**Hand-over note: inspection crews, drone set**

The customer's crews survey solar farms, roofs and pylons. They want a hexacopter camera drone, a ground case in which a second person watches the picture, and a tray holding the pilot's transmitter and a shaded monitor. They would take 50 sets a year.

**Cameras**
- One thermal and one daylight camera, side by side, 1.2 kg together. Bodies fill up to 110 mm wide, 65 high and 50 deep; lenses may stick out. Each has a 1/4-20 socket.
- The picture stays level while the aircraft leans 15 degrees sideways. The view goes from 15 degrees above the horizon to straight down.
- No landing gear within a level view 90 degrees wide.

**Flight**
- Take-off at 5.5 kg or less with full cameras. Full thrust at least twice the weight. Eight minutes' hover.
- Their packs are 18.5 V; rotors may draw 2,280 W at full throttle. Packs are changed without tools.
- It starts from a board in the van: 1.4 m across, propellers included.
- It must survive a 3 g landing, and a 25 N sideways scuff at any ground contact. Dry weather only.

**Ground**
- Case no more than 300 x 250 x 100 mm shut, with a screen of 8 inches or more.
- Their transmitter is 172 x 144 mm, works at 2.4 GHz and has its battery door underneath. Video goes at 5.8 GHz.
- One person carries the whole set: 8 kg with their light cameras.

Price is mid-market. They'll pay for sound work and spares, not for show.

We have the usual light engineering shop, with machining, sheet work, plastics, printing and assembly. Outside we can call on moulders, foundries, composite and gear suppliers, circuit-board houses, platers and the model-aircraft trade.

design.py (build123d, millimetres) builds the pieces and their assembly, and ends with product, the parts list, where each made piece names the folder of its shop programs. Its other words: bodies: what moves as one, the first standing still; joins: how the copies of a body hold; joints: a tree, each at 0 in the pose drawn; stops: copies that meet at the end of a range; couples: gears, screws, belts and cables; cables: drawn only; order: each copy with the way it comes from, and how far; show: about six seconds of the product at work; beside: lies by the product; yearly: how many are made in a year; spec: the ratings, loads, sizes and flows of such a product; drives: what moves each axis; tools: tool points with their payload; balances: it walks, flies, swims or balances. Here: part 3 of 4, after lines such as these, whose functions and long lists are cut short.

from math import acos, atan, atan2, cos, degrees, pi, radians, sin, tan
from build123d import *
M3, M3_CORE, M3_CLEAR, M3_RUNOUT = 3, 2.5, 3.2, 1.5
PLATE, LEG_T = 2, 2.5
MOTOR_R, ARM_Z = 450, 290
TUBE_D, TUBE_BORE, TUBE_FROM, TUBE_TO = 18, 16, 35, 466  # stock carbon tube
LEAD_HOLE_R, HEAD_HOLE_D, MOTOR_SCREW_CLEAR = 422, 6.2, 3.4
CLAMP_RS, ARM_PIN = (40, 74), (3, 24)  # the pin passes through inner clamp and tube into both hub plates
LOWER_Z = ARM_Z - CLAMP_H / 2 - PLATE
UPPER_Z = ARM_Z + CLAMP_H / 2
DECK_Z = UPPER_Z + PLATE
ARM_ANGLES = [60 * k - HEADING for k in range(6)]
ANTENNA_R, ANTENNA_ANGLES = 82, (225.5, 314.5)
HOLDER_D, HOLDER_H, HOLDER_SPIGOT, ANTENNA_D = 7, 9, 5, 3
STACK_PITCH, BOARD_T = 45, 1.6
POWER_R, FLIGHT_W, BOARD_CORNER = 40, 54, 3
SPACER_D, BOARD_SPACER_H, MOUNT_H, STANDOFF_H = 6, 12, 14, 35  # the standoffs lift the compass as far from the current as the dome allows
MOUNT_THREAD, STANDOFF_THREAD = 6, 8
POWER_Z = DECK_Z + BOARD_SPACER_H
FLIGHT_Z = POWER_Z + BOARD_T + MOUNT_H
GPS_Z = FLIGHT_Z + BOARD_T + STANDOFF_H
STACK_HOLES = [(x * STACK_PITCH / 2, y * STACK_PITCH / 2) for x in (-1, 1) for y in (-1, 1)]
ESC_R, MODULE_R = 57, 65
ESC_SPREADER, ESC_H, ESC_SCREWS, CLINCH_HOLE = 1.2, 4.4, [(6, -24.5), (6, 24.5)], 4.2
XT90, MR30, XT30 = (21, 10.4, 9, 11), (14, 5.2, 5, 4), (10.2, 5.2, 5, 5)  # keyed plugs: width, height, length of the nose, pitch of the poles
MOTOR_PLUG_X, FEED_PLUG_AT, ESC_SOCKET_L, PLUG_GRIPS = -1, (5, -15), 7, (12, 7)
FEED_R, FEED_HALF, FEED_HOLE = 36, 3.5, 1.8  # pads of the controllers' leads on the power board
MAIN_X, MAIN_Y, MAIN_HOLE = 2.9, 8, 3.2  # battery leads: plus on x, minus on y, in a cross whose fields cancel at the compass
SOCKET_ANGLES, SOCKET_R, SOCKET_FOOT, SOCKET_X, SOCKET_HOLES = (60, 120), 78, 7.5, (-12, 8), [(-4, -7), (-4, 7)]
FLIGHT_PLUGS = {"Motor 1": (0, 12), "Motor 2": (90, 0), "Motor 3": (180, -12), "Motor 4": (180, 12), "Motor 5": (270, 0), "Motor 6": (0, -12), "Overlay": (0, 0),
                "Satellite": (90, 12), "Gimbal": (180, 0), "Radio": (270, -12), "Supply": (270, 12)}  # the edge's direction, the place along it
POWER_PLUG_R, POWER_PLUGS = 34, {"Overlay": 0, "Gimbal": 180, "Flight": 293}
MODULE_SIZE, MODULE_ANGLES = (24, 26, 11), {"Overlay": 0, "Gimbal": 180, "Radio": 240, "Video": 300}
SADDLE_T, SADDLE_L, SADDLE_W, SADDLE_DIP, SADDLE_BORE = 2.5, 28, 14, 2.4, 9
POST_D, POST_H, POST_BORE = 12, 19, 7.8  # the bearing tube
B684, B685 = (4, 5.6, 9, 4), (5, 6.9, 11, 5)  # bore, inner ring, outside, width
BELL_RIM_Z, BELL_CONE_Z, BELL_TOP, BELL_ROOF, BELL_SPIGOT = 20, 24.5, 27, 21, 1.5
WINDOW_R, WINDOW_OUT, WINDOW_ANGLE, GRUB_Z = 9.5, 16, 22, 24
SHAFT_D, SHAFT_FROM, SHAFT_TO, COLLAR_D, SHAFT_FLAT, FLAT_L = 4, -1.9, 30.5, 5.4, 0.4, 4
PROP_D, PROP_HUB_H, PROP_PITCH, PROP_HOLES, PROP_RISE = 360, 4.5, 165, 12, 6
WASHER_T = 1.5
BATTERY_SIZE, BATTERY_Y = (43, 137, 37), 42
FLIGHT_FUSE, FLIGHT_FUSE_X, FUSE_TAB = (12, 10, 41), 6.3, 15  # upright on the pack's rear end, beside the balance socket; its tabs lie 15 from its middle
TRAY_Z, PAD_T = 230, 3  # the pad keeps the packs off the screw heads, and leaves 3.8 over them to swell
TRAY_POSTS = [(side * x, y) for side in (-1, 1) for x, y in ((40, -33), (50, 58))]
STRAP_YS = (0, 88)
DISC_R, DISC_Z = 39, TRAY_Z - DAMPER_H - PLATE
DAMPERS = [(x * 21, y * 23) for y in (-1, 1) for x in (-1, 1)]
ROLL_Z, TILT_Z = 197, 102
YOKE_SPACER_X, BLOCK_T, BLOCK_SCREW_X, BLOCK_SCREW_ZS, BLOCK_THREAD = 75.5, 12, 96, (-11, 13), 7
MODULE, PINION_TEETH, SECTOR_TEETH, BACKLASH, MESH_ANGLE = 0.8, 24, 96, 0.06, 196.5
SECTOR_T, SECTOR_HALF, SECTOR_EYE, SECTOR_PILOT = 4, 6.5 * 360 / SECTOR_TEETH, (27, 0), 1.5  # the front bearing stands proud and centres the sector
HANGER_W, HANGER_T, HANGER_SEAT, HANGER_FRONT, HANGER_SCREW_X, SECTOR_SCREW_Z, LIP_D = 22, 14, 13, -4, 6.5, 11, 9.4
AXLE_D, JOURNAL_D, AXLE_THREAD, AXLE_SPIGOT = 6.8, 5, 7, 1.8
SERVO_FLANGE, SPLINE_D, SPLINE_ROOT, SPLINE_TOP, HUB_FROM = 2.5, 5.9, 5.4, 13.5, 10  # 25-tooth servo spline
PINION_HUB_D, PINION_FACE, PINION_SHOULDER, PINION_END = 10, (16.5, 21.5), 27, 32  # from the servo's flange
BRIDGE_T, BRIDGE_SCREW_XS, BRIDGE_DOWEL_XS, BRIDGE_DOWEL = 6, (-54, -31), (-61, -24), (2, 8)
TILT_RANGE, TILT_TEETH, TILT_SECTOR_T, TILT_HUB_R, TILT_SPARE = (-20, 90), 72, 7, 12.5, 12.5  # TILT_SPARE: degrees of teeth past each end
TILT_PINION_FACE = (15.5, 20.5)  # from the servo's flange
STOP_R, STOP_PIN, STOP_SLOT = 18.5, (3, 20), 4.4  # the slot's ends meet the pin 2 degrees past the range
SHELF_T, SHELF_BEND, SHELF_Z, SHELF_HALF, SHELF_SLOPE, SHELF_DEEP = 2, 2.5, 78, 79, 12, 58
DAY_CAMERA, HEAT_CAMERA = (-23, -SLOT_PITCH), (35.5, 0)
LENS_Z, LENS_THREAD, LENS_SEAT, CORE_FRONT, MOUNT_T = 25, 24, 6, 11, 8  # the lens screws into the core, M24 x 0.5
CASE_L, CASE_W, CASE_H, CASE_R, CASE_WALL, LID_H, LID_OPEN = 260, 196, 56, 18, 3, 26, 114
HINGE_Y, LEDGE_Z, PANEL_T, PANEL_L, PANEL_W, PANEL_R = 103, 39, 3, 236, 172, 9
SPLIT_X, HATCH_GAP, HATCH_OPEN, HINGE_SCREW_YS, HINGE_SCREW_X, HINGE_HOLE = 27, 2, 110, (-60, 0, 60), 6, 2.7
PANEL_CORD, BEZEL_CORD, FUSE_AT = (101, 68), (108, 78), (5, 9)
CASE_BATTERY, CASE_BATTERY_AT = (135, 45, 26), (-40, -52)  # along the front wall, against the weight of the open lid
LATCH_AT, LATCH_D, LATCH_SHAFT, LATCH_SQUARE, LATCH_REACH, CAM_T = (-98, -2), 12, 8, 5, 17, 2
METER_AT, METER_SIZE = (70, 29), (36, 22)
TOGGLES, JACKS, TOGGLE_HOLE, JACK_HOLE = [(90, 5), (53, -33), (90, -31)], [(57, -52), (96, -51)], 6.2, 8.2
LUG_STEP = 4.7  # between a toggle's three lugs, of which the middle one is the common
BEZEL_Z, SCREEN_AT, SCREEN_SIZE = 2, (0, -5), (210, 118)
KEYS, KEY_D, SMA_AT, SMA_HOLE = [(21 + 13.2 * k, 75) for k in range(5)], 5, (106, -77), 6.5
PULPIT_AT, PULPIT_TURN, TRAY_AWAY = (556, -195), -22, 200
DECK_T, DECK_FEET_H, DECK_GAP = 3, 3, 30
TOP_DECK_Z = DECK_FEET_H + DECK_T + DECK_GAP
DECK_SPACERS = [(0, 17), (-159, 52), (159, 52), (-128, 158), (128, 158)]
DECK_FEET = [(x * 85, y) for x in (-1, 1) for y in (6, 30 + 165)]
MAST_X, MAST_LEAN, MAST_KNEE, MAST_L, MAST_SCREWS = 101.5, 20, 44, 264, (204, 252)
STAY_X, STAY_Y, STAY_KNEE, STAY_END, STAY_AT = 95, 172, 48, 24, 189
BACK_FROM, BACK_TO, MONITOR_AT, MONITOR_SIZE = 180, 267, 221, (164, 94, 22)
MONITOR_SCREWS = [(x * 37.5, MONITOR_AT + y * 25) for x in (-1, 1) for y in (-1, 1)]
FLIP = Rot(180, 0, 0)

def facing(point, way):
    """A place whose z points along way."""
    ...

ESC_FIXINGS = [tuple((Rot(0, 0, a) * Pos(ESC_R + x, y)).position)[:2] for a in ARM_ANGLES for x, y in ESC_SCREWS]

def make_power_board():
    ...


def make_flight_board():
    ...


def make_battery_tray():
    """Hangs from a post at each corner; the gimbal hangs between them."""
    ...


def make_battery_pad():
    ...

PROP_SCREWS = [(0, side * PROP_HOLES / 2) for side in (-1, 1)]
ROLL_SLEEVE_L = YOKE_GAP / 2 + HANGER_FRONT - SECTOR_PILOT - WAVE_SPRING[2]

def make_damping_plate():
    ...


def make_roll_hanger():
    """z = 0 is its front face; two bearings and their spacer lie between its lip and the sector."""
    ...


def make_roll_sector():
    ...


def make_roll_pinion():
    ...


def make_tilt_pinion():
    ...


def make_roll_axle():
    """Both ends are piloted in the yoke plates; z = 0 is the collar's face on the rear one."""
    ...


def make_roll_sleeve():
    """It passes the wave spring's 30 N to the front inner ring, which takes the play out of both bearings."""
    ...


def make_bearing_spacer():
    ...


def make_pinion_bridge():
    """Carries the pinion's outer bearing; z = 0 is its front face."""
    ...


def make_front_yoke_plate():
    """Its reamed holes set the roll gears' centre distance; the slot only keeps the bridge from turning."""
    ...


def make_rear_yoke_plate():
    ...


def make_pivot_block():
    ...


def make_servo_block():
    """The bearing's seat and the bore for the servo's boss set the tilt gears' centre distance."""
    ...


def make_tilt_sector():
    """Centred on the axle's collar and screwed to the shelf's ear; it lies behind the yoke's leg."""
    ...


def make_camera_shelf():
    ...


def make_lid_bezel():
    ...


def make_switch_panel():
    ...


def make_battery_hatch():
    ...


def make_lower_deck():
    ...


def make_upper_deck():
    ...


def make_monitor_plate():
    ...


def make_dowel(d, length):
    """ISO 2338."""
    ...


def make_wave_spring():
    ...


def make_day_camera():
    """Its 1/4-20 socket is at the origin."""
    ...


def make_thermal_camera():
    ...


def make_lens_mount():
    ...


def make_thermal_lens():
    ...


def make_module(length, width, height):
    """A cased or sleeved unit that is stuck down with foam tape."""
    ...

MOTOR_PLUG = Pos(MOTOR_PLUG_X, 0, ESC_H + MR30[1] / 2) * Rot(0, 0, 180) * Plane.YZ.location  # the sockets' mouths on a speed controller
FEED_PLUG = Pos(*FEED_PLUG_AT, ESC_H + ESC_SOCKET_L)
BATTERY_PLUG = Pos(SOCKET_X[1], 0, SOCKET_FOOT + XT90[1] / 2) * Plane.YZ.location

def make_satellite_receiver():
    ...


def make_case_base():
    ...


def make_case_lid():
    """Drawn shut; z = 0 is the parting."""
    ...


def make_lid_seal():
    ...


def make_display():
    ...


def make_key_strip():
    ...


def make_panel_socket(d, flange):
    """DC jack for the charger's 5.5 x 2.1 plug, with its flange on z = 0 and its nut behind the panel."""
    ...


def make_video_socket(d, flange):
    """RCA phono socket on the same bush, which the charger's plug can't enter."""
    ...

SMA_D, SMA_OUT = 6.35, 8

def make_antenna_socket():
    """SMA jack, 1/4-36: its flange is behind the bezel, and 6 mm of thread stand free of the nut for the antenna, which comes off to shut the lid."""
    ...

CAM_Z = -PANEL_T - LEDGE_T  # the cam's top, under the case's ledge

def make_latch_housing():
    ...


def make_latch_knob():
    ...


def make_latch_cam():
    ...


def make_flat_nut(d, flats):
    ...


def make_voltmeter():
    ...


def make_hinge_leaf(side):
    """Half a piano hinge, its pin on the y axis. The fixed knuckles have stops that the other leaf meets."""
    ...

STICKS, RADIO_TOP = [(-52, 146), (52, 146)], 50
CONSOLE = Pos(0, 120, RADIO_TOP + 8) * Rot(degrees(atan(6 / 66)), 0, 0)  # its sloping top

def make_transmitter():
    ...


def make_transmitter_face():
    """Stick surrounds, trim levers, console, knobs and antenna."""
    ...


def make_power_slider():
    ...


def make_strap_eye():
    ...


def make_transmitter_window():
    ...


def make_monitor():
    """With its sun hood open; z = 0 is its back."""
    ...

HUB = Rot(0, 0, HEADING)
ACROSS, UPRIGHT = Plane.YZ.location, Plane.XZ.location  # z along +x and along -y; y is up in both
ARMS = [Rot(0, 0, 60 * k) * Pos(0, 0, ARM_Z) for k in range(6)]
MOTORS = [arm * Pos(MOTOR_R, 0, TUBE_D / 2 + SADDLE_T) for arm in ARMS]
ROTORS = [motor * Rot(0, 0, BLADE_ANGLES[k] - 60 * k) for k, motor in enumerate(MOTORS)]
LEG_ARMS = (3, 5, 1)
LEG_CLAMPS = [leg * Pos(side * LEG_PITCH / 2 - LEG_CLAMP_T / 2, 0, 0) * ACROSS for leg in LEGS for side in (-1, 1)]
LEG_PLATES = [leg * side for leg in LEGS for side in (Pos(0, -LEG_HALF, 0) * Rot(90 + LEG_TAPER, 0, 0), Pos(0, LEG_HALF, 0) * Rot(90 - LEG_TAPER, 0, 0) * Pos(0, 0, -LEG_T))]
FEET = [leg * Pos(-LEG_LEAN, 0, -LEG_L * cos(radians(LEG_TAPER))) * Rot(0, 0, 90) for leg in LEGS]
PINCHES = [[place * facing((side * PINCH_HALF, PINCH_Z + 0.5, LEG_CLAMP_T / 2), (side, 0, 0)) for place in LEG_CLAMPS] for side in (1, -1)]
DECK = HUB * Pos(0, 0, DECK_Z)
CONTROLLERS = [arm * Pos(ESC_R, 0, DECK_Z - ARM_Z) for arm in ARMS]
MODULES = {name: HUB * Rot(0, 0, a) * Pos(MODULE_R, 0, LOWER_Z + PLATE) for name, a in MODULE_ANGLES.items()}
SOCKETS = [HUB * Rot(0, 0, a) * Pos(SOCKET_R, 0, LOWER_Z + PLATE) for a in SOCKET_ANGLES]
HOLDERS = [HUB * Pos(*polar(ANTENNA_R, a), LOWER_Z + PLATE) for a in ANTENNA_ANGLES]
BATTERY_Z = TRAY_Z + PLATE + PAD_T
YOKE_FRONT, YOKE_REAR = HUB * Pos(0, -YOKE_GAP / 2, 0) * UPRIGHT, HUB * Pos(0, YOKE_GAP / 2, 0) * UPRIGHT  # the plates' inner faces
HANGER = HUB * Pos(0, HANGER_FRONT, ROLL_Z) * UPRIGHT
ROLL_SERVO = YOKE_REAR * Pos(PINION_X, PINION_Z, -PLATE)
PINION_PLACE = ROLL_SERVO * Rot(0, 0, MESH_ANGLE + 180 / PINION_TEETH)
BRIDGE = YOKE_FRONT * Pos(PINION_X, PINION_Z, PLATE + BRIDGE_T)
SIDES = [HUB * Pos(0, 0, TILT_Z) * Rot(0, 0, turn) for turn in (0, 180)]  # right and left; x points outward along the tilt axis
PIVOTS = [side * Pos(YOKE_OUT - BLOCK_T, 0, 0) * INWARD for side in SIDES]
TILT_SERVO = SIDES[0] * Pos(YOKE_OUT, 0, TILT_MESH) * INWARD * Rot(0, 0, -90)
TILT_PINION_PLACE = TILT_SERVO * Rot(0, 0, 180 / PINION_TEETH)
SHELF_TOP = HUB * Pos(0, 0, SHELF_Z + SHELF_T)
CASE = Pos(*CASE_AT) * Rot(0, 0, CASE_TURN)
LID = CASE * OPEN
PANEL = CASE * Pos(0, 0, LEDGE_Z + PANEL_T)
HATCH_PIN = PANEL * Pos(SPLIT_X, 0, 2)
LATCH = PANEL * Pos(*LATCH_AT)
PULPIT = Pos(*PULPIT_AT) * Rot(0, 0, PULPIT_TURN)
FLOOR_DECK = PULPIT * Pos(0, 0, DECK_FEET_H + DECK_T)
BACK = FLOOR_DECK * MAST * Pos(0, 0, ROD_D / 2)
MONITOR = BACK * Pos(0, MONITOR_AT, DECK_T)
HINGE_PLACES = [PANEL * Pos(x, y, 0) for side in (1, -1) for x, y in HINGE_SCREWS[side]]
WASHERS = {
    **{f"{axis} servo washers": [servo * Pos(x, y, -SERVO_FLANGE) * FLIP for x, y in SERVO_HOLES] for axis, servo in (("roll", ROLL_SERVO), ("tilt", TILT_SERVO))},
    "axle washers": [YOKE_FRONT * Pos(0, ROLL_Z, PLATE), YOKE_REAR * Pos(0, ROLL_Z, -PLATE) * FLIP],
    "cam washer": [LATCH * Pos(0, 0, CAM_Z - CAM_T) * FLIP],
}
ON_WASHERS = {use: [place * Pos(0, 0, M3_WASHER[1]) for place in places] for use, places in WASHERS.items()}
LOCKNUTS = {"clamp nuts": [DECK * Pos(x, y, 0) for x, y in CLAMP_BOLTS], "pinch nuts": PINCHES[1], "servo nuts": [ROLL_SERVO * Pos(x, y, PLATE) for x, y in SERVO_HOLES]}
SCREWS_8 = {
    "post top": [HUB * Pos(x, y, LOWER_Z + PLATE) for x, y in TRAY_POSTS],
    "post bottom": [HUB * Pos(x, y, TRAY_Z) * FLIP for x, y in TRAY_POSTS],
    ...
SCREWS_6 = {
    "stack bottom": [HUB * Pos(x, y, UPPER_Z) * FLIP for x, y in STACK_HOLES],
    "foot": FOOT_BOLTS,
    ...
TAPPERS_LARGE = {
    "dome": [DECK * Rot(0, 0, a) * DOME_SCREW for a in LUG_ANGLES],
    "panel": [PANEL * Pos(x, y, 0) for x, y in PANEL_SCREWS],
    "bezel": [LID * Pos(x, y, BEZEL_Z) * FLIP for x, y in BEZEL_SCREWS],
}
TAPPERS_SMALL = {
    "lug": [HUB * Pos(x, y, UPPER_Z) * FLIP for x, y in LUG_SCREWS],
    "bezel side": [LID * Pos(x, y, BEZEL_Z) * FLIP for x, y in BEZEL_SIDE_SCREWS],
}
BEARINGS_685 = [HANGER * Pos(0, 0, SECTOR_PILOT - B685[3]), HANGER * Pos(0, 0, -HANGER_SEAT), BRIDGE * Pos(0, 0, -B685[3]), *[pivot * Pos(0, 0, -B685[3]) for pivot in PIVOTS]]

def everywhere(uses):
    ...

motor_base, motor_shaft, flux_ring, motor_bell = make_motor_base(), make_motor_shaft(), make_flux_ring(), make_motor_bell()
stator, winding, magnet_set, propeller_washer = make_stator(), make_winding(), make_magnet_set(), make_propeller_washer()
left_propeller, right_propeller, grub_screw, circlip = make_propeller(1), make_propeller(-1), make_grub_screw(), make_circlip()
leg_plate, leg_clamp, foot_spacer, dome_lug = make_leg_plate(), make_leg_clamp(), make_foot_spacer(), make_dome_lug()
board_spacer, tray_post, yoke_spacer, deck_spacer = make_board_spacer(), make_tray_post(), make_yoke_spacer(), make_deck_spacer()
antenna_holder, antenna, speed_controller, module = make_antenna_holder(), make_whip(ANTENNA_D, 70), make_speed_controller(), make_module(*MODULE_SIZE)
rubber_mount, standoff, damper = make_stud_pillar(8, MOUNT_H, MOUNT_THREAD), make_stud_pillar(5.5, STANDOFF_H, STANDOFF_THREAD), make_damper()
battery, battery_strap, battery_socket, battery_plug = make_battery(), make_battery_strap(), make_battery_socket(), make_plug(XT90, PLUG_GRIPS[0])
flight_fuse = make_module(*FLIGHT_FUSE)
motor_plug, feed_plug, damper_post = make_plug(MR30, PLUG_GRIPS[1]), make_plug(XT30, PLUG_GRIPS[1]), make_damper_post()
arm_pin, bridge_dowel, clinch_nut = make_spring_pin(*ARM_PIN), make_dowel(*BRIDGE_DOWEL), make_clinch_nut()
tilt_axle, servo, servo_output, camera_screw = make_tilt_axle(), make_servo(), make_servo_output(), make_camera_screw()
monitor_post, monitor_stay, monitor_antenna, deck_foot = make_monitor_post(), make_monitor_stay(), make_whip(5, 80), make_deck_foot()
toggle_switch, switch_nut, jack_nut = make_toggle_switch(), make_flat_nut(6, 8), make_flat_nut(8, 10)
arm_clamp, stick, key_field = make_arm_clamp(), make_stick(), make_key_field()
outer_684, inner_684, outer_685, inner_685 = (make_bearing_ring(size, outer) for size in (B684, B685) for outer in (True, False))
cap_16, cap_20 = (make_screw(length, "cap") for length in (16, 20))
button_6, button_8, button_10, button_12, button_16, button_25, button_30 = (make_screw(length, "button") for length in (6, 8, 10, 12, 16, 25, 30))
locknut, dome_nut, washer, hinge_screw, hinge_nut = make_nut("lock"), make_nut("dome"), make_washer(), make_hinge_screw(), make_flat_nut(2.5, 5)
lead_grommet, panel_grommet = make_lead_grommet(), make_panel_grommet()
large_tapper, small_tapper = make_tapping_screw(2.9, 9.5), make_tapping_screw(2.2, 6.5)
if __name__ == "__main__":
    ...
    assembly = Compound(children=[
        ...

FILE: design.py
        *[rotor * facing((SHAFT_D / 2 - SHAFT_FLAT + 6, 0, GRUB_Z), (1, 0, 0)) * grub_screw for rotor in ROTORS],  # Grub screw
        *[rotor * flux_ring for rotor in ROTORS],  # Flux ring
        *[rotor * magnet_set for rotor in ROTORS],  # Magnet set
        *[rotor * Pos(0, 0, BELL_TOP) * left_propeller for rotor in ROTORS[0::2]],  # Anticlockwise propeller
        *[rotor * Pos(0, 0, BELL_TOP) * right_propeller for rotor in ROTORS[1::2]],  # Clockwise propeller
        *[rotor * Pos(0, 0, BELL_TOP + PROP_HUB_H) * propeller_washer for rotor in ROTORS],  # Propeller washer
        *[rotor * Pos(x, y, BELL_TOP + PROP_HUB_H + WASHER_T) * button_12 for rotor in ROTORS for x, y in PROP_SCREWS],  # Propeller screw
        *[place * leg_clamp for place in LEG_CLAMPS[:4]],  # Leg clamp
        *[place * leg_clamp for place in LEG_CLAMPS[4:]],  # Rear leg clamp
        *[place * cap_20 for place in PINCHES[0]],  # Pinch screw
        *[place * leg_plate for place in LEG_PLATES],  # Leg plate
        *[foot * foot_spacer for foot in FEET],  # Foot spacer
        *[DECK * Pos(x, y, 0) * board_spacer for x, y in STACK_HOLES],  # Board spacer
        HUB * Pos(0, 0, POWER_Z) * make_power_board(),  # Power board-1
        *[HUB * Pos(x, y, POWER_Z + BOARD_T) * rubber_mount for x, y in STACK_HOLES],  # Rubber mount
        HUB * Pos(0, 0, FLIGHT_Z) * make_flight_board(),  # Flight board-1
        *[HUB * Pos(x, y, FLIGHT_Z + BOARD_T) * standoff for x, y in STACK_HOLES],  # Standoff
        HUB * Pos(0, 0, GPS_Z) * Rot(0, 0, 90) * make_satellite_receiver(),  # Satellite receiver-1
        *[place * speed_controller for place in CONTROLLERS],  # Speed controller
        *[HUB * Pos(x, y, UPPER_Z) * FLIP * clinch_nut for x, y in ESC_FIXINGS],  # Clinch nut
        *[place * MOTOR_PLUG * motor_plug for place in CONTROLLERS],  # Motor plug
        *[place * FEED_PLUG * feed_plug for place in CONTROLLERS],  # Feed plug
        MODULES["Overlay"] * module,  # Overlay unit-1
        MODULES["Gimbal"] * module,  # Gimbal controller-1
        MODULES["Radio"] * module,  # Radio receiver-1
        MODULES["Video"] * module,  # Video transmitter-1
        *[place * antenna_holder for place in HOLDERS],  # Antenna holder
        *[place * Pos(0, 0, HOLDER_H) * FLIP * antenna for place in HOLDERS],  # Antenna
        *[place * battery_socket for place in SOCKETS],  # Battery socket
        *[place * BATTERY_PLUG * battery_plug for place in SOCKETS],  # Battery plug
        *[HUB * Pos(x, y, TRAY_Z + PLATE) * tray_post for x, y in TRAY_POSTS],  # Tray post
        HUB * Pos(0, 0, TRAY_Z) * make_battery_tray(),  # Battery tray-1
        HUB * Pos(0, 0, TRAY_Z + PLATE) * make_battery_pad(),  # Battery pad-1
        *[HUB * Pos(side * BATTERY_SIZE[0] / 2, BATTERY_Y, BATTERY_Z) * battery for side in (1, -1)],  # Battery
        *[HUB * Pos(side * FLIGHT_FUSE_X, BATTERY_Y + (BATTERY_SIZE[1] + FLIGHT_FUSE[1]) / 2, BATTERY_Z + (BATTERY_SIZE[2] - FLIGHT_FUSE[2]) / 2) * flight_fuse for side in (1, -1)],  # Flight fuse
        *[HUB * Pos(0, y, TRAY_Z) * battery_strap for y in STRAP_YS],  # Battery strap
        *[HUB * Pos(x, y, DISC_Z) * damper for x, y in DAMPERS],  # Damper
        *[HUB * Pos(x, y, TRAY_Z) * damper_post for x, y in DAMPERS],  # Damper post
        HUB * Pos(0, 0, DISC_Z) * make_damping_plate(),  # Damping plate-1
        HANGER * make_roll_hanger(),  # Roll hanger-1
        HANGER * Rot(0, 0, MESH_ANGLE) * make_roll_sector(),  # Roll sector-1
        *[place * outer_685 for place in BEARINGS_685],  # Gimbal bearing outer
        *[place * inner_685 for place in BEARINGS_685],  # Gimbal bearing inner
        YOKE_REAR * Pos(0, ROLL_Z, 0) * make_roll_axle(),  # Roll axle-1
        HANGER * Pos(0, 0, SECTOR_PILOT) * make_roll_sleeve(),  # Roll sleeve-1
        HANGER * Pos(0, 0, SECTOR_PILOT + ROLL_SLEEVE_L) * make_wave_spring(),  # Wave spring-1
        HANGER * Pos(0, 0, B685[3] - HANGER_SEAT) * make_bearing_spacer(),  # Bearing spacer-1

        YOKE_FRONT * make_front_yoke_plate(),  # Front yoke plate-1
        YOKE_REAR * Pos(0, 0, -PLATE) * make_rear_yoke_plate(),  # Rear yoke plate-1
        *[YOKE_REAR * Pos(side * YOKE_SPACER_X, ROLL_Z, 0) * yoke_spacer for side in (-1, 1)],  # Yoke spacer
        BRIDGE * make_pinion_bridge(),  # Pinion bridge-1
        *[YOKE_FRONT * Pos(x, ROLL_Z, 0) * bridge_dowel for x in BRIDGE_DOWEL_XS],  # Bridge dowel
        ROLL_SERVO * servo,  # Roll servo-1
        PINION_PLACE * servo_output,  # Roll servo output-1
        PINION_PLACE * make_roll_pinion(),  # Roll pinion-1
        PINION_PLACE * Pos(0, 0, PINION_END) * button_25,  # Pinion screw-1
        PIVOTS[1] * make_pivot_block(),  # Pivot block-1
        PIVOTS[0] * make_servo_block(),  # Servo block-1
        PIVOTS[0] * Pos(0, STOP_R, -BLOCK_T) * make_dowel(*STOP_PIN),  # Stop pin-1
        TILT_SERVO * servo,  # Tilt servo-1
        TILT_PINION_PLACE * servo_output,  # Tilt servo output-1
        TILT_PINION_PLACE * make_tilt_pinion(),  # Tilt pinion-1
        TILT_PINION_PLACE * Pos(0, 0, TILT_PINION_FACE[1]) * button_16,  # Tilt pinion screw-1
        SIDES[0] * Pos(SHELF_HALF, 0, 0) * ACROSS * make_tilt_sector(),  # Tilt sector-1
        *[side * Pos(SHELF_HALF, 0, 0) * ACROSS * tilt_axle for side in SIDES],  # Tilt axle
        HUB * make_camera_shelf(),  # Camera shelf-1
        SHELF_TOP * Pos(*DAY_CAMERA) * make_day_camera(),  # Day camera-1
        SHELF_TOP * Pos(*HEAT_CAMERA) * make_thermal_camera(),  # Thermal camera-1
        SHELF_TOP * Pos(*HEAT_CAMERA) * make_lens_mount(),  # Lens mount-1
        SHELF_TOP * Pos(*HEAT_CAMERA) * Pos(0, -CORE_FRONT - MOUNT_T, LENS_Z) * UPRIGHT * make_thermal_lens(),  # Thermal lens-1
        *[HUB * Pos(x, y, SHELF_Z) * FLIP * camera_screw for x, y in (DAY_CAMERA, HEAT_CAMERA)],  # Camera screw
        HUB * Pos(0, 18.5, SHELF_Z) * FLIP * make_module(14, 20, 5),  # Gimbal sensor-1
        CASE * make_case_base(),  # Case base-1
        LID * make_case_lid(),  # Case lid-1
        LID * make_lid_seal(),  # Lid seal-1
        LID * Pos(0, 0, BEZEL_Z) * make_lid_bezel(),  # Lid bezel-1
        LID * Pos(*SCREEN_AT, BEZEL_Z + PANEL_T) * make_display(),  # Display-1
        LID * Pos(0, 0, BEZEL_Z + PANEL_T) * make_key_strip(),  # Key strip-1
        LID * Pos(*SMA_AT, BEZEL_Z) * FLIP * make_antenna_socket(),  # Antenna socket-1
        LID * Pos(*SMA_AT, BEZEL_Z) * FLIP * make_flat_nut(SMA_D, 8),  # Antenna socket nut-1
        LID * Pos(84, -40, BEZEL_Z + PANEL_T + 6) * make_module(36, 30, 8),  # Video receiver-1
        CASE * Pos(0, 0, LEDGE_Z) * make_switch_panel(),  # Switch panel-1
        CASE * Pos(0, 0, LEDGE_Z) * make_battery_hatch(),  # Battery hatch-1
        HATCH_PIN * make_hinge_leaf(1),  # Panel leaf-1
        HATCH_PIN * make_hinge_leaf(-1),  # Hatch leaf-1
        LATCH * make_latch_housing(),  # Latch housing-1
        LATCH * make_latch_knob(),  # Latch knob-1
        LATCH * Pos(0, 0, -PANEL_T) * FLIP * make_flat_nut(LATCH_D, 15),  # Latch nut-1
        LATCH * Rot(0, 0, 90) * make_latch_cam(),  # Latch cam-1
        PANEL * Pos(*METER_AT) * make_voltmeter(),  # Voltmeter-1
        *[PANEL * Pos(x, y, 0) * toggle_switch for x, y in TOGGLES],  # Toggle switch
        *[PANEL * Pos(x, y, 0) * switch_nut for x, y in TOGGLES],  # Switch nut
        PANEL * Pos(*JACKS[0]) * make_panel_socket(8, 10),  # Panel socket-1
        PANEL * Pos(*JACKS[1]) * make_video_socket(8, 10),  # Video socket-1
        *[PANEL * Pos(x, y, -PANEL_T) * FLIP * jack_nut for x, y in JACKS],  # Panel socket nut
        CASE * Pos(*CASE_BATTERY_AT, CASE_WALL) * make_module(*CASE_BATTERY),  # Case battery-1
        CASE * Pos(*FUSE_AT, CASE_WALL) * make_module(30, 14, 11),  # Case fuse-1
        *[place * panel_grommet for place in (CASE * Pos(*PANEL_CORD, LEDGE_Z), LID * Pos(*BEZEL_CORD, BEZEL_Z))],  # Panel grommet
        PULPIT * Pos(0, 0, DECK_FEET_H) * make_lower_deck(),  # Lower deck-1
        PULPIT * Pos(0, 0, TOP_DECK_Z) * make_upper_deck(),  # Upper deck-1
        *[FLOOR_DECK * Pos(x, y, 0) * deck_spacer for x, y in DECK_SPACERS],  # Deck spacer
        *[PULPIT * Pos(x, y, DECK_FEET_H) * deck_foot for x, y in DECK_FEET],  # Deck foot
        *[FLOOR_DECK * Pos(x, y, 0) * dome_nut for x, y in DECK_FEET],  # Dome nut
        *[FLOOR_DECK * Pos(side * MAST_X, 0, 0) * monitor_post for side in (-1, 1)],  # Monitor post
        *[FLOOR_DECK * Pos(side * STAY_X, 0, 0) * monitor_stay for side in (-1, 1)],  # Monitor stay
        BACK * make_monitor_plate(),  # Monitor plate-1
        MONITOR * make_monitor(),  # Monitor-1
        *[MONITOR * facing((side * 38, MONITOR_SIZE[1] / 2, 10), (0, 1, 0)) * monitor_antenna for side in (-1, 1)],  # Monitor antenna
        BACK * Pos(0, MONITOR_AT - 5, 0) * FLIP * make_module(56, 60, 18),  # Monitor battery-1
        FLOOR_DECK * make_transmitter(),  # Transmitter-1
        FLOOR_DECK * make_transmitter_face(),  # Transmitter face-1
        FLOOR_DECK * make_transmitter_window(),  # Transmitter window-1
        FLOOR_DECK * Pos(0, 0, RADIO_TOP + 3) * make_power_slider(),  # Power slider-1
        FLOOR_DECK * CONSOLE * Pos(0, 22) * make_strap_eye(),  # Strap eye-1
        *[FLOOR_DECK * Pos(side * 61, 69, 34) * key_field for side in (-1, 1)],  # Key field
        *[FLOOR_DECK * Pos(x, y, RADIO_TOP + 1) * stick for x, y in STICKS],  # Stick
        *[place * button_8 for place in everywhere(SCREWS_8)],  # Screw
        *[place * button_6 for place in everywhere(SCREWS_6)],  # Short screw
        *[place * washer for place in everywhere(WASHERS)],  # Washer
        *[place * button_10 for place in ON_WASHERS["roll servo washers"]],  # Roll servo screw
        *[place * Pos(0, 0, 0.8) * hinge_screw for place in HINGE_PLACES],  # Hinge screw
        *[place * Pos(0, 0, -PANEL_T) * FLIP * hinge_nut for place in HINGE_PLACES],  # Hinge nut
        *[place * large_tapper for place in everywhere(TAPPERS_LARGE)],  # Tapping screw
        *[place * small_tapper for place in everywhere(TAPPERS_SMALL)],  # Small tapping screw
    ])


# ---------------------------------------------------------------- product
def at(place, x=0, y=0, z=0):
    return [round(v, 3) for v in (place * Pos(x, y, z)).position]


def way(place, x=0, y=0, z=1):
    return [round(v, 5) for v in ((place * Pos(x, y, z)).position - place.position).normalized()]


def copies(name, first, count=1):
    return [f"{name}-{first + k}" for k in range(count)]


def screws(*uses):
    """The copies of the screws, nuts and washers with these uses."""
    found = {}
    for name, table in (("Screw", SCREWS_8), ("Short screw", SCREWS_6), ("Tapping screw", TAPPERS_LARGE), ("Small tapping screw", TAPPERS_SMALL),
                        ("Locknut", LOCKNUTS), ("Washer", WASHERS)):
        first = 1
        for use, places in table.items():
            found[use] = copies(name, first, len(places))
            first += len(places)
    return [copy for use in uses for copy in found[use]]


def put(names, place=Pos(), x=0, y=0, z=1, travel=40):
    return {"put": [names] if isinstance(names, str) else names, "from": way(place, x, y, z), "travel": travel}


def bearing(kind, n):
    return [f"{kind} bearing outer-{n}", f"{kind} bearing inner-{n}"]


def made(name, material, finish):
    return {name: {"folder": name.lower().replace("rear leg", "leg").replace(" ", "_"), "material": material, "finish": finish}}


def bought(what, finish, grams, material="ABS", **more):
    return {"bought": what, "finish": finish, "grams": grams, "material": material, **more}


def thread(male, start, end, d=M3, pitch=0.5):
    return {"male": male, "d": d, "pitch": pitch, "from": list(start), "to": list(end)}


def lead(d, finish, *stations):
    """A cable through (body, place, point, direction)."""
    return {"d": d, "finish": finish, "through": [[body, at(place, *point), way(place, *direction)] for body, place, point, direction in stations]}


def run(place, *stations, body="frame"):
    return [(body, place, point, direction) for point, direction in stations]


ALUMINIUM = "aluminium 6061-T6"
CARBON, BLACK, SATIN, YELLOW = "#26272b plastic", "#17181b plastic", "black anodised", "#d9b21c plastic"
MADE = [
    (ALUMINIUM, "#3c3d3e anodised", "Front yoke plate", "Rear yoke plate"),
    (ALUMINIUM, SATIN, "Lower hub plate", "Upper hub plate", "End plug", "Motor saddle", "Leg clamp", "Tray post", "Battery tray", "Damping plate", "Damper post"),
    (ALUMINIUM, SATIN, "Yoke spacer", "Roll hanger", "Roll sector", "Pinion bridge", "Pivot block", "Servo block", "Tilt sector"),
    ("aluminium 7075-T6", SATIN, "Leg plate", "Arm clamp"),
    (ALUMINIUM, "aluminium", "Motor base", "Motor bell", "Rear leg clamp", "Board spacer", "Deck spacer"),
    (ALUMINIUM, "red anodised", "Foot spacer", "Antenna holder"),
    ("aluminium 5052-H32", "aluminium", "Propeller washer", "Monitor post"),
    ("aluminium 5052-H32", SATIN, "Camera shelf", "Monitor stay"),
    ("stainless steel 303", "stainless steel", "Motor shaft", "Roll axle", "Roll sleeve", "Bearing spacer", "Tilt axle"),
    ("mild steel S235", "blackened steel", "Flux ring"),
    ("brass C360", "brass", "Roll pinion", "Tilt pinion"),
    ("PA12", BLACK, "Dome lug"),
    ("ABS", "#0b0b0e plastic", "Dome"),
    ("ABS", BLACK, "Lid bezel", "Switch panel", "Battery hatch", "Lower deck", "Upper deck", "Monitor plate"),
    ("rubber EPDM", "black rubber", "Battery pad"),
    ("FR4", "#b3202a plastic", "Power board", "Flight board"),
]
STATOR = "wound stator 3110, 12 teeth, 470 rpm/V, 18.5 V 380 W"
ROLL_DRIVE, TILT_DRIVE = "digital servo 40 x 20, 5 V 1.2 A, 0.6 N m, 180 degrees", "digital servo 40 x 20 with absolute encoder, 5 V 1.4 A, 0.7 N m, 360 degrees"
THERMAL, HARD_CASE, RADIO = "thermal camera core with 19 mm lens, 12 V 1.5 W", "hard case 260 x 196 x 82 with panel frame", "14-channel radio-control transmitter 2.4 GHz, self-contained"
FIELD_MONITOR, PIANO_HINGE = "6-inch monitor with sun hood and two 5.8 GHz antennas, 12 V 5 W", "piano hinge 18 x 160 with a stop at 110 degrees"
TURN_LATCH = "quarter-turn latch M12 with wing knob and detent"
SERVO_THREAD, TRIPOD = [thread(False, (0, 0, SPLINE_TOP), (0, 0, 4))], [thread(False, (0, 0, 0), (0, 0, 7), 6.35, 1.27)]
JACK_THREAD = [thread(True, (0, 0, 0), (0, 0, -12), 8, 0.75)]
pillar_threads = lambda height, depth: [thread(True, (0, 0, 0), (0, 0, -6)), thread(False, (0, 0, height), (0, 0, height - depth))]
PIECES = {name: entry for material, finish, *names in MADE for each in names for name, entry in made(each, material, finish).items()} | {
    # Every screw in a metal thread without a locknut takes medium thread-locker, which is not listed as a join
    # Those that pass through ABS (decks, monitor plate, hinge, the tilt servo's flange) take none, as it cracks that plastic: they are bought with a dry nylon patch
    "Clamp bolt": {"bought": "ISO7380 M3x30", "finish": "blackened steel"},  # heads down, so that no bolt end points at the packs
    "Arm pin": bought("spring pin ISO 8752 3 x 24", "blackened steel", 0.8, "spring steel"),
    "Bridge dowel": {"bought": "ISO2338 2x8"},
    "Stop pin": {"bought": "ISO2338 3x20"},
    "Clinch nut": {"bought": "CLINCH M3"},
    "Wave spring": bought("bearing preload wave spring 5.2 x 7.2, 2.8 free, 30 N at 1.8", "stainless steel", 0.1, "stainless spring steel 301"),
    # The tube's supplier cuts it to length and drills it, since carbon takes diamond tools and extraction
    "Arm tube": bought("roll-wrapped carbon tube 18 x 16", CARBON, 36, "carbon fibre"),
    "Motor screw": {"bought": "ISO4762 M3x16", "finish": "blackened steel"},
    "Pinch screw": {"bought": "ISO4762 M3x20", "finish": "blackened steel"},
    "Short screw": {"bought": "ISO7380 M3x6"},
    "Screw": {"bought": "ISO7380 M3x8", "finish": "blackened steel"},
    "Propeller screw": {"bought": "ISO7380 M3x12", "finish": "blackened steel"},
    "Tilt pinion screw": {"bought": "ISO7380 M3x16", "finish": "blackened steel"},
    "Pinion screw": {"bought": "ISO7380 M3x25", "finish": "blackened steel"},
    "Grub screw": {"bought": "ISO4026 M3x6"},
    "Tapping screw": {"bought": "TAPPING 2.9x9.5", "finish": "blackened steel"},
    "Small tapping screw": {"bought": "TAPPING 2.2x6.5"},
    "Locknut": {"bought": "ISO10511 M3", "finish": "blackened steel"},
    "Roll servo screw": {"bought": "ISO7380 M3x10", "finish": "blackened steel"},
    "Washer": {"bought": "ISO7089 M3", "finish": "blackened steel"},
    "Hinge screw": {"bought": "ISO7380 M2.5x6"},
    "Hinge nut": {"bought": "ISO4032 M2.5"},
    "Dome nut": {"bought": "DIN1587 M3"},
    "Circlip": {"bought": "DIN6799 3.2"},
    "Motor bearing outer": {"bought": "BEARING 684"},
    "Motor bearing inner": {"bought": "BEARING 684"},
    "Gimbal bearing outer": {"bought": "BEARING 685"},
    "Gimbal bearing inner": {"bought": "BEARING 685"},
    "Stator": bought(STATOR, "steel", 24, "electrical steel M270-35A"),
    "Winding": bought(STATOR, "copper", 17, "copper"),
    "Magnet set": bought("rotor magnet ring, 14 neodymium N42SH poles in a cage", "chrome", 13, "steel"),
    "Anticlockwise propeller": bought("carbon propeller 360 x 165, anticlockwise", "#3a3a3e plastic", 18, "carbon fibre"),
    "Clockwise propeller": bought("carbon propeller 360 x 165, clockwise", "#3a3a3e plastic", 18, "carbon fibre"),
    "Speed controller": bought("brushless speed controller 30 A, 25 V, on an aluminium heat spreader", "#b3202a plastic", 26, "FR4"),
    "Motor plug": bought("MR30 plug, three poles, 30 A", YELLOW, 1.5, "PA6"),
    "Feed plug": bought("XT30 plug 30 A", YELLOW, 1, "PA6"),
    "Satellite receiver": bought("satellite receiver module with patch antenna and compass, 5 V 0.3 W", "#1d5a34 plastic", 24, "FR4"),
    "Overlay unit": bought("video switch and overlay module 12 V 1 W", BLACK, 12),
    "Gimbal controller": bought("two-axis servo stabiliser module 5 V 0.3 W", BLACK, 12),
    "Gimbal sensor": bought("inertial sensor module 5 V 0.05 W", BLACK, 3),
    "Radio receiver": bought("radio receiver module 2.4 GHz, 12 channels, 5 V 0.3 W", BLACK, 11),
    "Video transmitter": bought("video transmitter module 5.8 GHz, 12 V 2 W", SATIN, 14, "aluminium"),
    "Antenna": bought("sleeve antenna 3 x 70", BLACK, 2),
    "Rubber mount": bought("vibration mount 8 x 14, M3 stud and thread", "#3b3b3d plastic", 2, "steel", threads=pillar_threads(MOUNT_H, MOUNT_THREAD)),  # rubber between steel ends
    "Standoff": bought("nylon standoff M3 x 35 with stud", BLACK, 1, "PA6", threads=pillar_threads(STANDOFF_H, STANDOFF_THREAD)),
    "Damper": bought("hollow silicone ball isolator 13 x 12 for a 10 hole, 0.1 to 0.6 kg, 5 N/mm", "black rubber", 0.6, "silicone"),
    "Battery": bought("lithium polymer flight pack 5S 18.5 V 3800 mAh 25C with balance socket", BLACK, 480, "PVC"),
    "Flight fuse": bought("strip fuse 150 A, 32 V, in a heat-shrink sleeve", BLACK, 8, "PVC"),
    "Battery strap": bought("hook-and-loop strap 16 x 300", "black fabric", 5, "fabric"),
    "Battery socket": bought("XT90 socket 90 A in a screw-down holder", YELLOW, 10, "PA6", threads=[thread(False, (x, y, 0), (x, y, AXLE_THREAD)) for x, y in SOCKET_HOLES]),
    "Lead grommet": bought("rubber grommet 6 for an 8 hole, 1 wall", "black rubber", 0.2, "rubber"),
    "Panel grommet": bought("rubber grommet 6 for an 8 hole, 3 wall", "black rubber", 0.3, "rubber"),
    "Case fuse": bought("inline blade fuse holder with a 3 A fuse", BLACK, 6, "PVC"),
    "Battery plug": bought("XT90 plug 90 A", YELLOW, 7, "PA6"),
    "Roll servo": bought(ROLL_DRIVE, BLACK, 50),
    "Roll servo output": bought(ROLL_DRIVE, "steel", 1.7, "steel", threads=SERVO_THREAD),
    "Tilt servo": bought(TILT_DRIVE, "#2a2c31 plastic", 52),
    "Tilt servo output": bought(TILT_DRIVE, "steel", 1.7, "steel", threads=SERVO_THREAD),
    "Day camera": bought("colour box camera 12 V 1.2 W", "#25262a plastic", 55, threads=TRIPOD),
    "Thermal camera": bought(THERMAL, SATIN, 95, "aluminium", threads=[*TRIPOD, thread(False, (0, -CORE_FRONT, LENS_Z), (0, LENS_SEAT + 1.5 - CORE_FRONT, LENS_Z), LENS_THREAD)]),
    "Lens mount": bought(THERMAL, "white paint", 20, "aluminium"),
    "Thermal lens": bought(THERMAL, SATIN, 45, "aluminium", threads=[thread(True, (0, 0, 0), (0, 0, -MOUNT_T - LENS_SEAT), LENS_THREAD)]),
    "Camera screw": bought("camera screw 1/4-20 x 7", "stainless steel", 4, "steel", threads=[thread(True, (0, 0, 0), (0, 0, -7), 6.35, 1.27)]),
    "Case base": bought(HARD_CASE, BLACK, 445),
    "Case lid": bought(HARD_CASE, BLACK, 260),
    "Lid seal": bought(HARD_CASE, "white rubber", 9, "rubber EPDM"),
    "Display": bought("9.5-inch display module with driver board, 12 V 5 W", "#08090c plastic", 290, "glass"),
    "Key strip": bought("five-key strip for the display", "brass", 8),
    "Video receiver": bought("video receiver module 5.8 GHz, 12 V 2 W", SATIN, 20, "aluminium"),
    "Antenna socket": bought("SMA bulkhead socket", "brass", 3, "brass", threads=[thread(True, (0, 0, -PANEL_T), (0, 0, SMA_OUT), SMA_D, 0.706)]),
    "Antenna socket nut": bought("nut 1/4-36", "brass", 0.5, "brass", threads=[thread(False, (0, 0, 0), (0, 0, 2), SMA_D, 0.706)]),
    "Panel socket": bought("DC panel socket 5.5 x 2.1, 5 A, M8 bush", "chrome", 4, "brass", threads=JACK_THREAD),
    "Video socket": bought("RCA phono panel socket, M8 bush", "chrome", 5, "brass", threads=JACK_THREAD),
    "Panel socket nut": bought("panel nut M8 x 0.75", "chrome", 0.6, "brass", threads=[thread(False, (0, 0, 0), (0, 0, 2), 8, 0.75)]),
    "Toggle switch": bought("miniature toggle switch 28 V 5 A, M6 bush", "chrome", 4, "brass", threads=[thread(True, (0, 0, -3), (0, 0, 5), 6, 0.75)]),
    "Switch nut": bought("panel nut M6 x 0.75", "chrome", 0.4, "brass", threads=[thread(False, (0, 0, 0), (0, 0, 2), 6, 0.75)]),
    "Voltmeter": bought("panel voltmeter 30 V", "#2c1618 plastic", 14),
    "Panel leaf": bought(PIANO_HINGE, "brass", 16, "brass"),
    "Hatch leaf": bought(PIANO_HINGE, "brass", 14, "brass"),
    "Latch housing": bought(TURN_LATCH, BLACK, 2, "PA6", threads=[thread(True, (0, 0, 0), (0, 0, CAM_Z + 0.1), LATCH_D, 1)]),
    "Latch knob": bought(TURN_LATCH, "black paint", 9, "zinc", threads=[thread(False, (0, 0, CAM_Z - CAM_T), (0, 0, CAM_Z - CAM_T + AXLE_THREAD))]),
    "Latch nut": bought("panel nut M12 x 1", "chrome", 1.4, "brass", threads=[thread(False, (0, 0, 0), (0, 0, 2), LATCH_D, 1)]),
    "Latch cam": bought("cam 17 for a quarter-turn latch", "zinc steel", 3, "steel"),
    "Case battery": bought("lithium-ion pack 3S 11.1 V 4000 mAh with built-in protection, balancer and thermistor, for a 12.6 V charger", "#23407a plastic", 330, "PVC"),
    "Deck foot": bought("rubber foot 12 x 3 with M3 stud", BLACK, 1.5, "steel", threads=[thread(True, (0, 0, 0), (0, 0, 6))]),  # rubber on a steel stud
    "Monitor": bought(FIELD_MONITOR, "#131419 plastic", 340, threads=[thread(False, (x, y - MONITOR_AT, 0), (x, y - MONITOR_AT, 6)) for x, y in MONITOR_SCREWS]),
    "Monitor antenna": bought(FIELD_MONITOR, BLACK, 6),
    "Monitor battery": bought("lithium-ion pack 3S 11.1 V 1500 mAh with built-in protection, balancer and thermistor, for a 12.6 V charger", BLACK, 125, "PVC"),
    "Transmitter": bought(RADIO, "#a39f92 plastic", 720),
    "Transmitter face": bought(RADIO, BLACK, 60),
    "Transmitter window": bought(RADIO, "#101012 plastic", 5),
    "Power slider": bought(RADIO, "chrome", 1),
    "Strap eye": bought(RADIO, "chrome", 3, "zinc"),
    "Key field": bought(RADIO, "#20242c plastic", 4),
    "Stick": bought(RADIO, "#a8232c paint", 4, "aluminium"),
}
PIECES["Battery strap"]["flexible"] = True

propeller = lambda k: f"{'Clockwise' if k % 2 else 'Anticlockwise'} propeller-{k // 2 + 1}"
rotor_parts = lambda k: [f"{name}-{k + 1}" for name in ("Motor shaft", "Circlip", "Motor bell", "Grub screw", "Flux ring", "Magnet set", "Propeller washer")]
leg_clamp_names = copies("Leg clamp", 1, 4) + copies("Rear leg clamp", 1, 2)
LID_PARTS = ["Case lid-1", "Lid seal-1", "Lid bezel-1", "Display-1", "Key strip-1", "Antenna socket-1", "Antenna socket nut-1", "Video receiver-1", "Panel grommet-2", *screws("bezel", "bezel side")]
BODIES = {
    "frame": ["Lower hub plate-1"],
    **{f"rotor {k + 1}": [*rotor_parts(k), propeller(k), *copies("Motor bearing inner", 2 * k + 1, 2), *copies("Propeller screw", 2 * k + 1, 2)] for k in range(6)},
    "yoke": ["Front yoke plate-1", "Rear yoke plate-1", "Roll axle-1", "Roll sleeve-1", "Wave spring-1", "Pinion bridge-1", "Roll servo-1", "Tilt servo-1", "Servo block-1", "Pivot block-1",
             "Stop pin-1", *copies("Yoke spacer", 1, 2), *copies("Bridge dowel", 1, 2), *copies("Gimbal bearing inner", 1, 2), *copies("Gimbal bearing outer", 3, 3), *copies("Roll servo screw", 1, 4),
             *screws("yoke front", "yoke rear", "bridge", "tilt servo", "roll axle", "servo nuts", "roll servo washers", "tilt servo washers", "axle washers")],
    "roll pinion": ["Roll servo output-1", "Roll pinion-1", "Pinion screw-1", "Gimbal bearing inner-3"],
    "tilt pinion": ["Tilt servo output-1", "Tilt pinion-1", "Tilt pinion screw-1"],
    "shelf": ["Camera shelf-1", "Tilt sector-1", "Day camera-1", "Thermal camera-1", "Lens mount-1", "Thermal lens-1", "Gimbal sensor-1", *copies("Tilt axle", 1, 2),
              *copies("Gimbal bearing inner", 4, 2), *copies("Camera screw", 1, 2), *screws("tilt axle", "ear")],
    "lid": LID_PARTS,
    "hatch": ["Battery hatch-1", "Hatch leaf-1", "Latch housing-1", "Latch nut-1", *copies("Hinge screw", 4, 3), *copies("Hinge nut", 4, 3)],
    "latch": ["Latch knob-1", "Latch cam-1", *screws("cam", "cam washer")],
    "pilot's tray": ["Lower deck-1", "Upper deck-1", "Monitor plate-1", "Monitor-1", "Monitor battery-1", "Transmitter-1", "Transmitter face-1", "Transmitter window-1", "Power slider-1", "Strap eye-1",
                     *copies("Deck spacer", 1, 5), *copies("Deck foot", 1, 4), *copies("Dome nut", 1, 4), *screws("lower deck", "upper deck", "back", "monitor"),
                     *[copy for name in ("Monitor post", "Monitor stay", "Monitor antenna", "Key field", "Stick") for copy in copies(name, 1, 2)]],
}

JOINS = [
    *[[f"Arm clamp-{n + 1}", f"Arm tube-{n // 2 + 1}", "clamp"] for n in range(12)],  # bolts at 0.8 N m, of which the locknut takes 0.3
    *[[f"Arm pin-{k + 1}", f"Arm clamp-{2 * k + 1}", "press"] for k in range(6)],
    *[[nut, "Upper hub plate-1", "press"] for nut in copies("Clinch nut", 1, 12)],
    *[[f"Motor shaft-{k}", f"Motor bell-{k}", "press"] for k in range(1, 7)],  # the grub screw is a second lock
    *[[dowel, "Pinion bridge-1", "press"] for dowel in copies("Bridge dowel", 1, 2)], ["Stop pin-1", "Servo block-1", "press"],
    *[[name, f"Arm tube-{LEG_ARMS[i // 2] + 1}", "clamp"] for i, name in enumerate(leg_clamp_names)],  # pinch screws at 0.8 N m
    *[[f"{a}-{k}", f"{b}-{k}", "glue"] for k in range(1, 7) for a, b in (("Stator", "Motor base"), ("Flux ring", "Motor bell"), ("Magnet set", "Flux ring"), ("End plug", "Arm tube"))],
    # Outer rings are pressed in with retaining compound. Inner rings are push fits, line to line, shut in by collar, clip or screw
    *[[f"Motor bearing {ring}-{n + 1}", f"{holder}-{n // 2 + 1}", "press"] for n in range(12) for ring, holder in (("outer", "Motor base"), ("inner", "Motor shaft"))],
    *[[f"Gimbal bearing outer-{n + 1}", holder, "press"] for n, holder in enumerate(["Roll hanger-1"] * 2 + ["Pinion bridge-1", "Servo block-1", "Pivot block-1"])],
    *[[f"Gimbal bearing inner-{n + 1}", holder, "press"] for n, holder in enumerate(["Roll axle-1"] * 2 + ["Roll pinion-1", "Tilt axle-1", "Tilt axle-2"])],
    *[[f"{a}-{k}", b, "glue"] for k in (1, 2) for a, b in (("Antenna", f"Antenna holder-{k}"), ("Antenna holder", "Lower hub plate-1"))],
    ["Battery pad-1", "Battery tray-1", "glue"], ["Voltmeter-1", "Switch panel-1", "glue"],
    # The plugs' sprung contacts grip, and a hand pulls them apart
    *[[f"Battery plug-{k}", f"Battery socket-{k}", "press"] for k in (1, 2)],
    *[[f"{plug} plug-{k}", f"Speed controller-{k}", "press"] for plug in ("Motor", "Feed") for k in range(1, 7)],
    *[[damper, "Damping plate-1", "snap"] for damper in copies("Damper", 1, len(DAMPERS))],
    *[[f"Lead grommet-{k}", f"Arm tube-{k}", "snap"] for k in range(1, 7)], ["Panel grommet-1", "Switch panel-1", "snap"], ["Panel grommet-2", "Lid bezel-1", "snap"],
    *[[strap, held, "tie"] for strap in copies("Battery strap", 1, 2) for held in ("Battery tray-1", "Battery-1", "Battery-2")],
    # Double-sided foam tape, which peels off for a repair
    *[[name, "Lower hub plate-1", "glue"] for name in ("Overlay unit-1", "Gimbal controller-1", "Radio receiver-1", "Video transmitter-1")],
    ["Gimbal sensor-1", "Camera shelf-1", "glue"], ["Display-1", "Lid bezel-1", "glue"], ["Key strip-1", "Lid bezel-1", "glue"], ["Video receiver-1", "Display-1", "glue"],
    ["Case fuse-1", "Case base-1", "glue"],
    *[[f"Flight fuse-{k}", f"Battery-{k}", "glue"] for k in (1, 2)],
    # Self-adhesive hook-and-loop tape, which a hand parts
    ["Case battery-1", "Case base-1", "glue"], ["Transmitter-1", "Lower deck-1", "glue"], ["Monitor battery-1", "Monitor plate-1", "glue"],
    ["Lid seal-1", "Case lid-1", "glue"],  # it grips in its groove, as the case is sold
]


def hinge(name, on, moves, place, **more):
    return {"name": name, "type": "hinge", "on": on, "moves": moves, "at": at(place), "axis": way(place), **more}


JOINTS = [
    *[hinge(f"rotor {k + 1}", "frame", f"rotor {k + 1}", motor * Pos(0, 0, POST_H / 2)) for k, motor in enumerate(MOTORS)],
    hinge("roll", "frame", "yoke", HANGER * Pos(0, 0, -HANGER_T / 2), range=[-18, 18]),
    hinge("roll pinion", "yoke", "roll pinion", ROLL_SERVO * Pos(0, 0, HUB_FROM)),
    hinge("tilt", "yoke", "shelf", SIDES[0] * ACROSS, range=list(TILT_RANGE)),
    hinge("tilt pinion", "yoke", "tilt pinion", TILT_SERVO * Pos(0, 0, HUB_FROM) * FLIP),
    hinge("lid", "frame", "lid", CASE * Pos(0, HINGE_Y, CASE_H) * ACROSS, range=[0, LID_OPEN], holds_by="hand"),
    hinge("hatch", "frame", "hatch", HATCH_PIN * Rot(-90, 0, 0), range=[0, HATCH_OPEN], holds_by="hand"),
    hinge("latch", "hatch", "latch", LATCH * FLIP, range=[0, 90], holds_by=["Latch housing-1", "Latch knob-1"]),  # a quarter turn clockwise locks the hatch under the case's ledge
    {"name": "tray", "type": "slide", "on": "frame", "moves": "pilot's tray", "at": at(PULPIT), "axis": [1, 0, 0], "range": [0, TRAY_AWAY], "loose": True},
]


# Supply rails
#   18.5 V, 123 A at most (140 A on fresh packs): two 5S packs in parallel, each through its 150 A fuse, XT90 plug and 12 AWG leads, which are soldered into the power board. Pulling the plugs is the hard stop.
#     Flight packs have no low-voltage cut-off, which would drop the aircraft: the flight board watches their voltage, and they are balance-charged off the aircraft.
#     Rotors 1 to 6, 20.5 A each: power board, 16 AWG pair, XT30 plug, 30 A speed controller, MR30 plug, three 16 AWG leads through the arm; throttle from the flight board.
#     Each controller's spreader is screwed down on heat paste; both hub plates, open to the air all round, are its heat sink.
#   5 V for flight, 0.4 A of 3 A: its own step-down converter on the power board, behind a 1 A fuse.
#     Flight board, which feeds the satellite receiver and the radio receiver. The transmitter arms and disarms the motors; a lost link starts a landing.
#   5 V for the gimbal, 2.7 A of 3 A: its own step-down converter on the power board, behind a 2 A fuse.
#     Gimbal controller, which feeds the roll servo and the tilt servo, 1.2 and 1.4 A at stall, and reads the sensor on the shelf.
#   12 V, 1 A: step-down converter on the power board, behind a 2 A fuse. Overlay unit, which feeds both cameras and the video transmitter.
#   Case, 11.1 V, 0.7 A: battery, 3 A fuse, master switch, voltmeter; on through the third switch to display and video receiver. The second switch opens the charging socket.
#   Tray, 11.1 V, 0.5 A: its protected battery to the monitor.
RED, DARK, BLUE = "red rubber", "black rubber", "#1f3fe0 rubber"
OUT, IN, ABOVE, BELOW, LEFT, RIGHT = (1, 0, 0), (-1, 0, 0), (0, 0, 1), (0, 0, -1), (0, 1, 0), (0, -1, 0)
POWER_TOP, FLIGHT_TOP, MODULE_TOP, ESC_TOP = POWER_Z + BOARD_T, FLIGHT_Z + BOARD_T + 2, LOWER_Z + PLATE + MODULE_SIZE[2], DECK_Z + ESC_H
MODULE_IN, MODULE_OUT = MODULE_R - MODULE_SIZE[0] / 2, MODULE_R + MODULE_SIZE[0] / 2
FLOOR, LUG_TIP, METER_BACK, SOCKET_BACK = LOWER_Z + PLATE, LEDGE_Z - 15, LEDGE_Z - 11, LEDGE_Z - 9
PACK_END, PACK_SIDE = CASE_BATTERY_AT[0] + CASE_BATTERY[0] / 2, CASE_BATTERY_AT[1] + CASE_BATTERY[1] / 2
(MASTER_IN, CHARGE_IN, SCREEN_IN), (MASTER_OUT, CHARGE_OUT, SCREEN_OUT) = ([(x + lug, y, LUG_TIP) for x, y in TOGGLES] for lug in (0, LUG_STEP))
sector = lambda angle: HUB * Rot(0, 0, angle)


def pair(d, across, *stations):
    """A red and a black core side by side."""
    shifted = lambda side: [(body, place, tuple(Vector(point) + Vector(across) * side * 0.55 * d), direction) for body, place, point, direction in stations]
    return lead(d, RED, *shifted(1)), lead(d, DARK, *shifted(-1))


def flight_plug(name):
    edge, along = FLIGHT_PLUGS[name]
    return run(sector(edge), ((FLIGHT_W / 2 - 1, along, FLIGHT_TOP), OUT), ((FLIGHT_W / 2 + 3, along, FLIGHT_TOP), OUT))


def power_plug(name):
    return run(sector(POWER_PLUGS[name]), ((POWER_PLUG_R, 0, POWER_TOP + 2), ABOVE), ((POWER_PLUG_R, 0, POWER_TOP + 6), ABOVE))


def into_module(name, r, side):
    return run(sector(MODULE_ANGLES[name]), ((r, side, ESC_TOP + 8), BELOW), ((r, side, MODULE_TOP), BELOW))


def trefoil(d, i):
    """Where core -1, 0 or 1 lies in a bundle of three."""
    return 0.55 * d * i, (-0.32 if i else 0.64) * d

def motor_lead(k, i):
    """From its plug down into the tube, past the arm's pin, and out to the winding."""
    top, y, (u, z) = DECK_Z + ESC_H + MR30[1] / 2 - ARM_Z, 2.5 * i, trefoil(2.4, i)
    beside_pin = {-1: -3.2, 0: 3.1, 1: 5.6}[i]
    return lead(2.4, DARK, *run(ARMS[k], ((ESC_R + MOTOR_PLUG_X - PLUG_GRIPS[1], MR30[3] * i, top), IN), ((30.5, y, top - 2), IN), ((31.5 - top / 2, y, top / 2 - 1), BELOW),
                                ((31.5, (y + 2 * beside_pin) / 3, 0), (1, (beside_pin - y) / 16, 0)), ((CLAMP_RS[0], beside_pin, 0), OUT), ((90, y, 0), OUT),
                                ((LEAD_HOLE_R - 40, u + 1.5, z), OUT), ((LEAD_HOLE_R - 9, u + 1.5, z), OUT), ((LEAD_HOLE_R + u, -7.5, z), RIGHT), ((LEAD_HOLE_R + u, -14, z), RIGHT),
                                ((MOTOR_R - 13 + i, -28 + y, 7 + z), (1, 0, 0.55)), ((MOTOR_R - y, -16, TUBE_D / 2 + SADDLE_T + 2.2), LEFT)))


def feed_lead(a, side, finish):
    """From the power board to its plug on a speed controller."""
    x, y, z = ESC_R + FEED_PLUG_AT[0] + side * XT30[3] / 2, FEED_PLUG_AT[1], ESC_TOP + ESC_SOCKET_L + PLUG_GRIPS[1]
    return lead(2.4, finish, *run(sector(a), ((FEED_R, side * FEED_HALF, POWER_TOP), ABOVE), (((FEED_R + x) / 2, (side * FEED_HALF + y) / 2, z + 10 + side), (x - FEED_R, y - side * FEED_HALF, 3)),
                                  ((x, y, z), BELOW)))


def cable_tie(place, pitch, body="frame"):
    """A loop through two holes on the place's x axis."""
    r = pitch / 2
    return lead(1, DARK, *run(place, ((r, 0, 0), ABOVE), ((0, 0, r), IN), ((-r, 0, 0), BELOW), ((0, 0, -r), OUT), ((r, 0, 0), ABOVE), body=body))


def case_lead(finish, start, end):
    """It hangs in a loop between two terminals under the panel."""
    middle, along = (Vector(start) + Vector(end)) / 2, Vector(end) - Vector(start)
    return lead(2, finish, *run(CASE, (start, BELOW), ((middle.X, middle.Y, 14), (along.X, along.Y, 0)), (end, ABOVE)))


def lid_lead(i, finish, start, end):
    """Through both grommets, with slack across the hinge."""
    (x, y), (px, py), (bx, by) = trefoil(1.8, i), PANEL_CORD, BEZEL_CORD
    return lead(1.8, finish, *run(CASE, *start, ((px + x, py + y, 28), ABOVE), ((px + x, py + y, 46), ABOVE)),
                *run(LID, ((bx + x, by - y, -4), ABOVE), ((bx + x, by - y, 8), ABOVE), *end, body="lid"))


def battery_leads(n, side):
    """From the pack to its plug, and from the socket to the power board: the two cores lie close together, and the other way up in the second pair."""
    gap, back, z = sector(SOCKET_ANGLES[n]), BATTERY_Y + BATTERY_SIZE[1] / 2, FLOOR + SOCKET_FOOT + XT90[1] / 2
    for finish, pole, pad in ((RED, -1, (side * MAIN_X, 0)), (DARK, 1, (0, side * MAIN_Y))):
        y, over = pole * XT90[3] / 2, pole * side
        low, grip = z - 38 + 2.2 * over, SOCKET_R + SOCKET_X[1] + PLUG_GRIPS[0]
        start = ((side * 16, back, low), LEFT)
        if finish == RED:  # from the nearer tab of its fuse
            start = ((side * FLIGHT_FUSE_X, back + FLIGHT_FUSE[1], BATTERY_Z + BATTERY_SIZE[2] / 2 + FUSE_TAB * over), (side * 0.6, 1, -0.4 * over))
        yield lead(4, finish, *run(HUB, start, ((side * 30, back + 16, low), (side, 0, 0)), ((side * 48, back + 4, low + 5), (side * 0.55, -0.7, 0.45))),
                   *run(gap, ((grip + 15, y / 2, z - 15), ABOVE), ((grip, y, z), IN)))
        yield lead(4, finish, *run(gap, ((SOCKET_R + SOCKET_X[0], y, z), IN), ((44, 0, z - 2 + 2.1 * over), IN), ((23 + 2 * over, 0, z - 2 + 2.1 * over), IN)),
                   *run(HUB, ((*pad, POWER_Z - 7), ABOVE), ((*pad, POWER_Z), ABOVE)))


def aerial_lead(name, angle):
    side = -1 if angle < MODULE_ANGLES[name] else 1
    return lead(1.1, DARK, *run(sector(MODULE_ANGLES[name]), ((MODULE_R + 6, side * 8, MODULE_TOP), ABOVE), ((MODULE_R + 6, side * 8, MODULE_TOP + 1), ABOVE)),
                *run(sector(angle), ((ANTENNA_R - 3.5, -side * 6, MODULE_TOP + 8), (0.5, side * 0.85, 0)), ((ANTENNA_R, 0, LOWER_Z + PLATE + HOLDER_H), BELOW)))


CABLES = [
    *[cable for n, side in enumerate((1, -1)) for cable in battery_leads(n, side)],
    *[motor_lead(k, i) for k in range(6) for i in (-1, 0, 1)],
    *[feed_lead(a, side, finish) for a in ARM_ANGLES for finish, side in ((RED, 1), (DARK, -1))],
    *[lead(1.2, "#d9731c rubber", *flight_plug(f"Motor {k + 1}"), *run(sector(a), ((ESC_R - 15, -12, FLIGHT_TOP - 2), (0.6, -1, -0.5)), ((ESC_R - 8, -18, ESC_TOP + 8), BELOW),
                                                                        ((ESC_R - 8, -18, ESC_TOP), BELOW))) for k, a in enumerate(ARM_ANGLES)],
    *pair(1.2, LEFT, *power_plug("Flight")[:1], *run(sector(270), ((39, 13, FLIGHT_TOP - 5.5), (0.2, 0, 1)), ((33, 12, FLIGHT_TOP), IN), ((FLIGHT_W / 2 - 1, 12, FLIGHT_TOP), IN))),
    *[core for name in ("Overlay", "Gimbal") for core in pair(1.6, LEFT, *power_plug(name), *run(sector(POWER_PLUGS[name]), ((45, 0, POWER_TOP + 13), OUT)), *into_module(name, 57, 0))],
    *[core for name in ("Overlay", "Gimbal", "Radio")
      for core in pair(1.2, LEFT, *flight_plug(name), *run(sector(MODULE_ANGLES[name]), ((48, 0, FLIGHT_TOP), OUT)), *into_module(name, 64, 0))],
    lead(1.6, DARK, *flight_plug("Satellite"), *run(sector(90), ((FLIGHT_W / 2 + 9, 12, FLIGHT_TOP + 6), ABOVE), ((FLIGHT_W / 2 + 3, 12, GPS_Z - 2.2), IN), ((FLIGHT_W / 2, 12, GPS_Z - 2.2), IN))),
    lead(2, DARK, *run(sector(0), ((MODULE_IN, 0, 283), IN), ((23, 0, 283), IN)), *run(sector(330), ((13.3, 0, 283), RIGHT)), *run(sector(300), ((23, 0, 283), OUT), ((MODULE_IN, 0, 283), OUT))),
    aerial_lead("Radio", ANTENNA_ANGLES[0]), aerial_lead("Video", ANTENNA_ANGLES[1]),
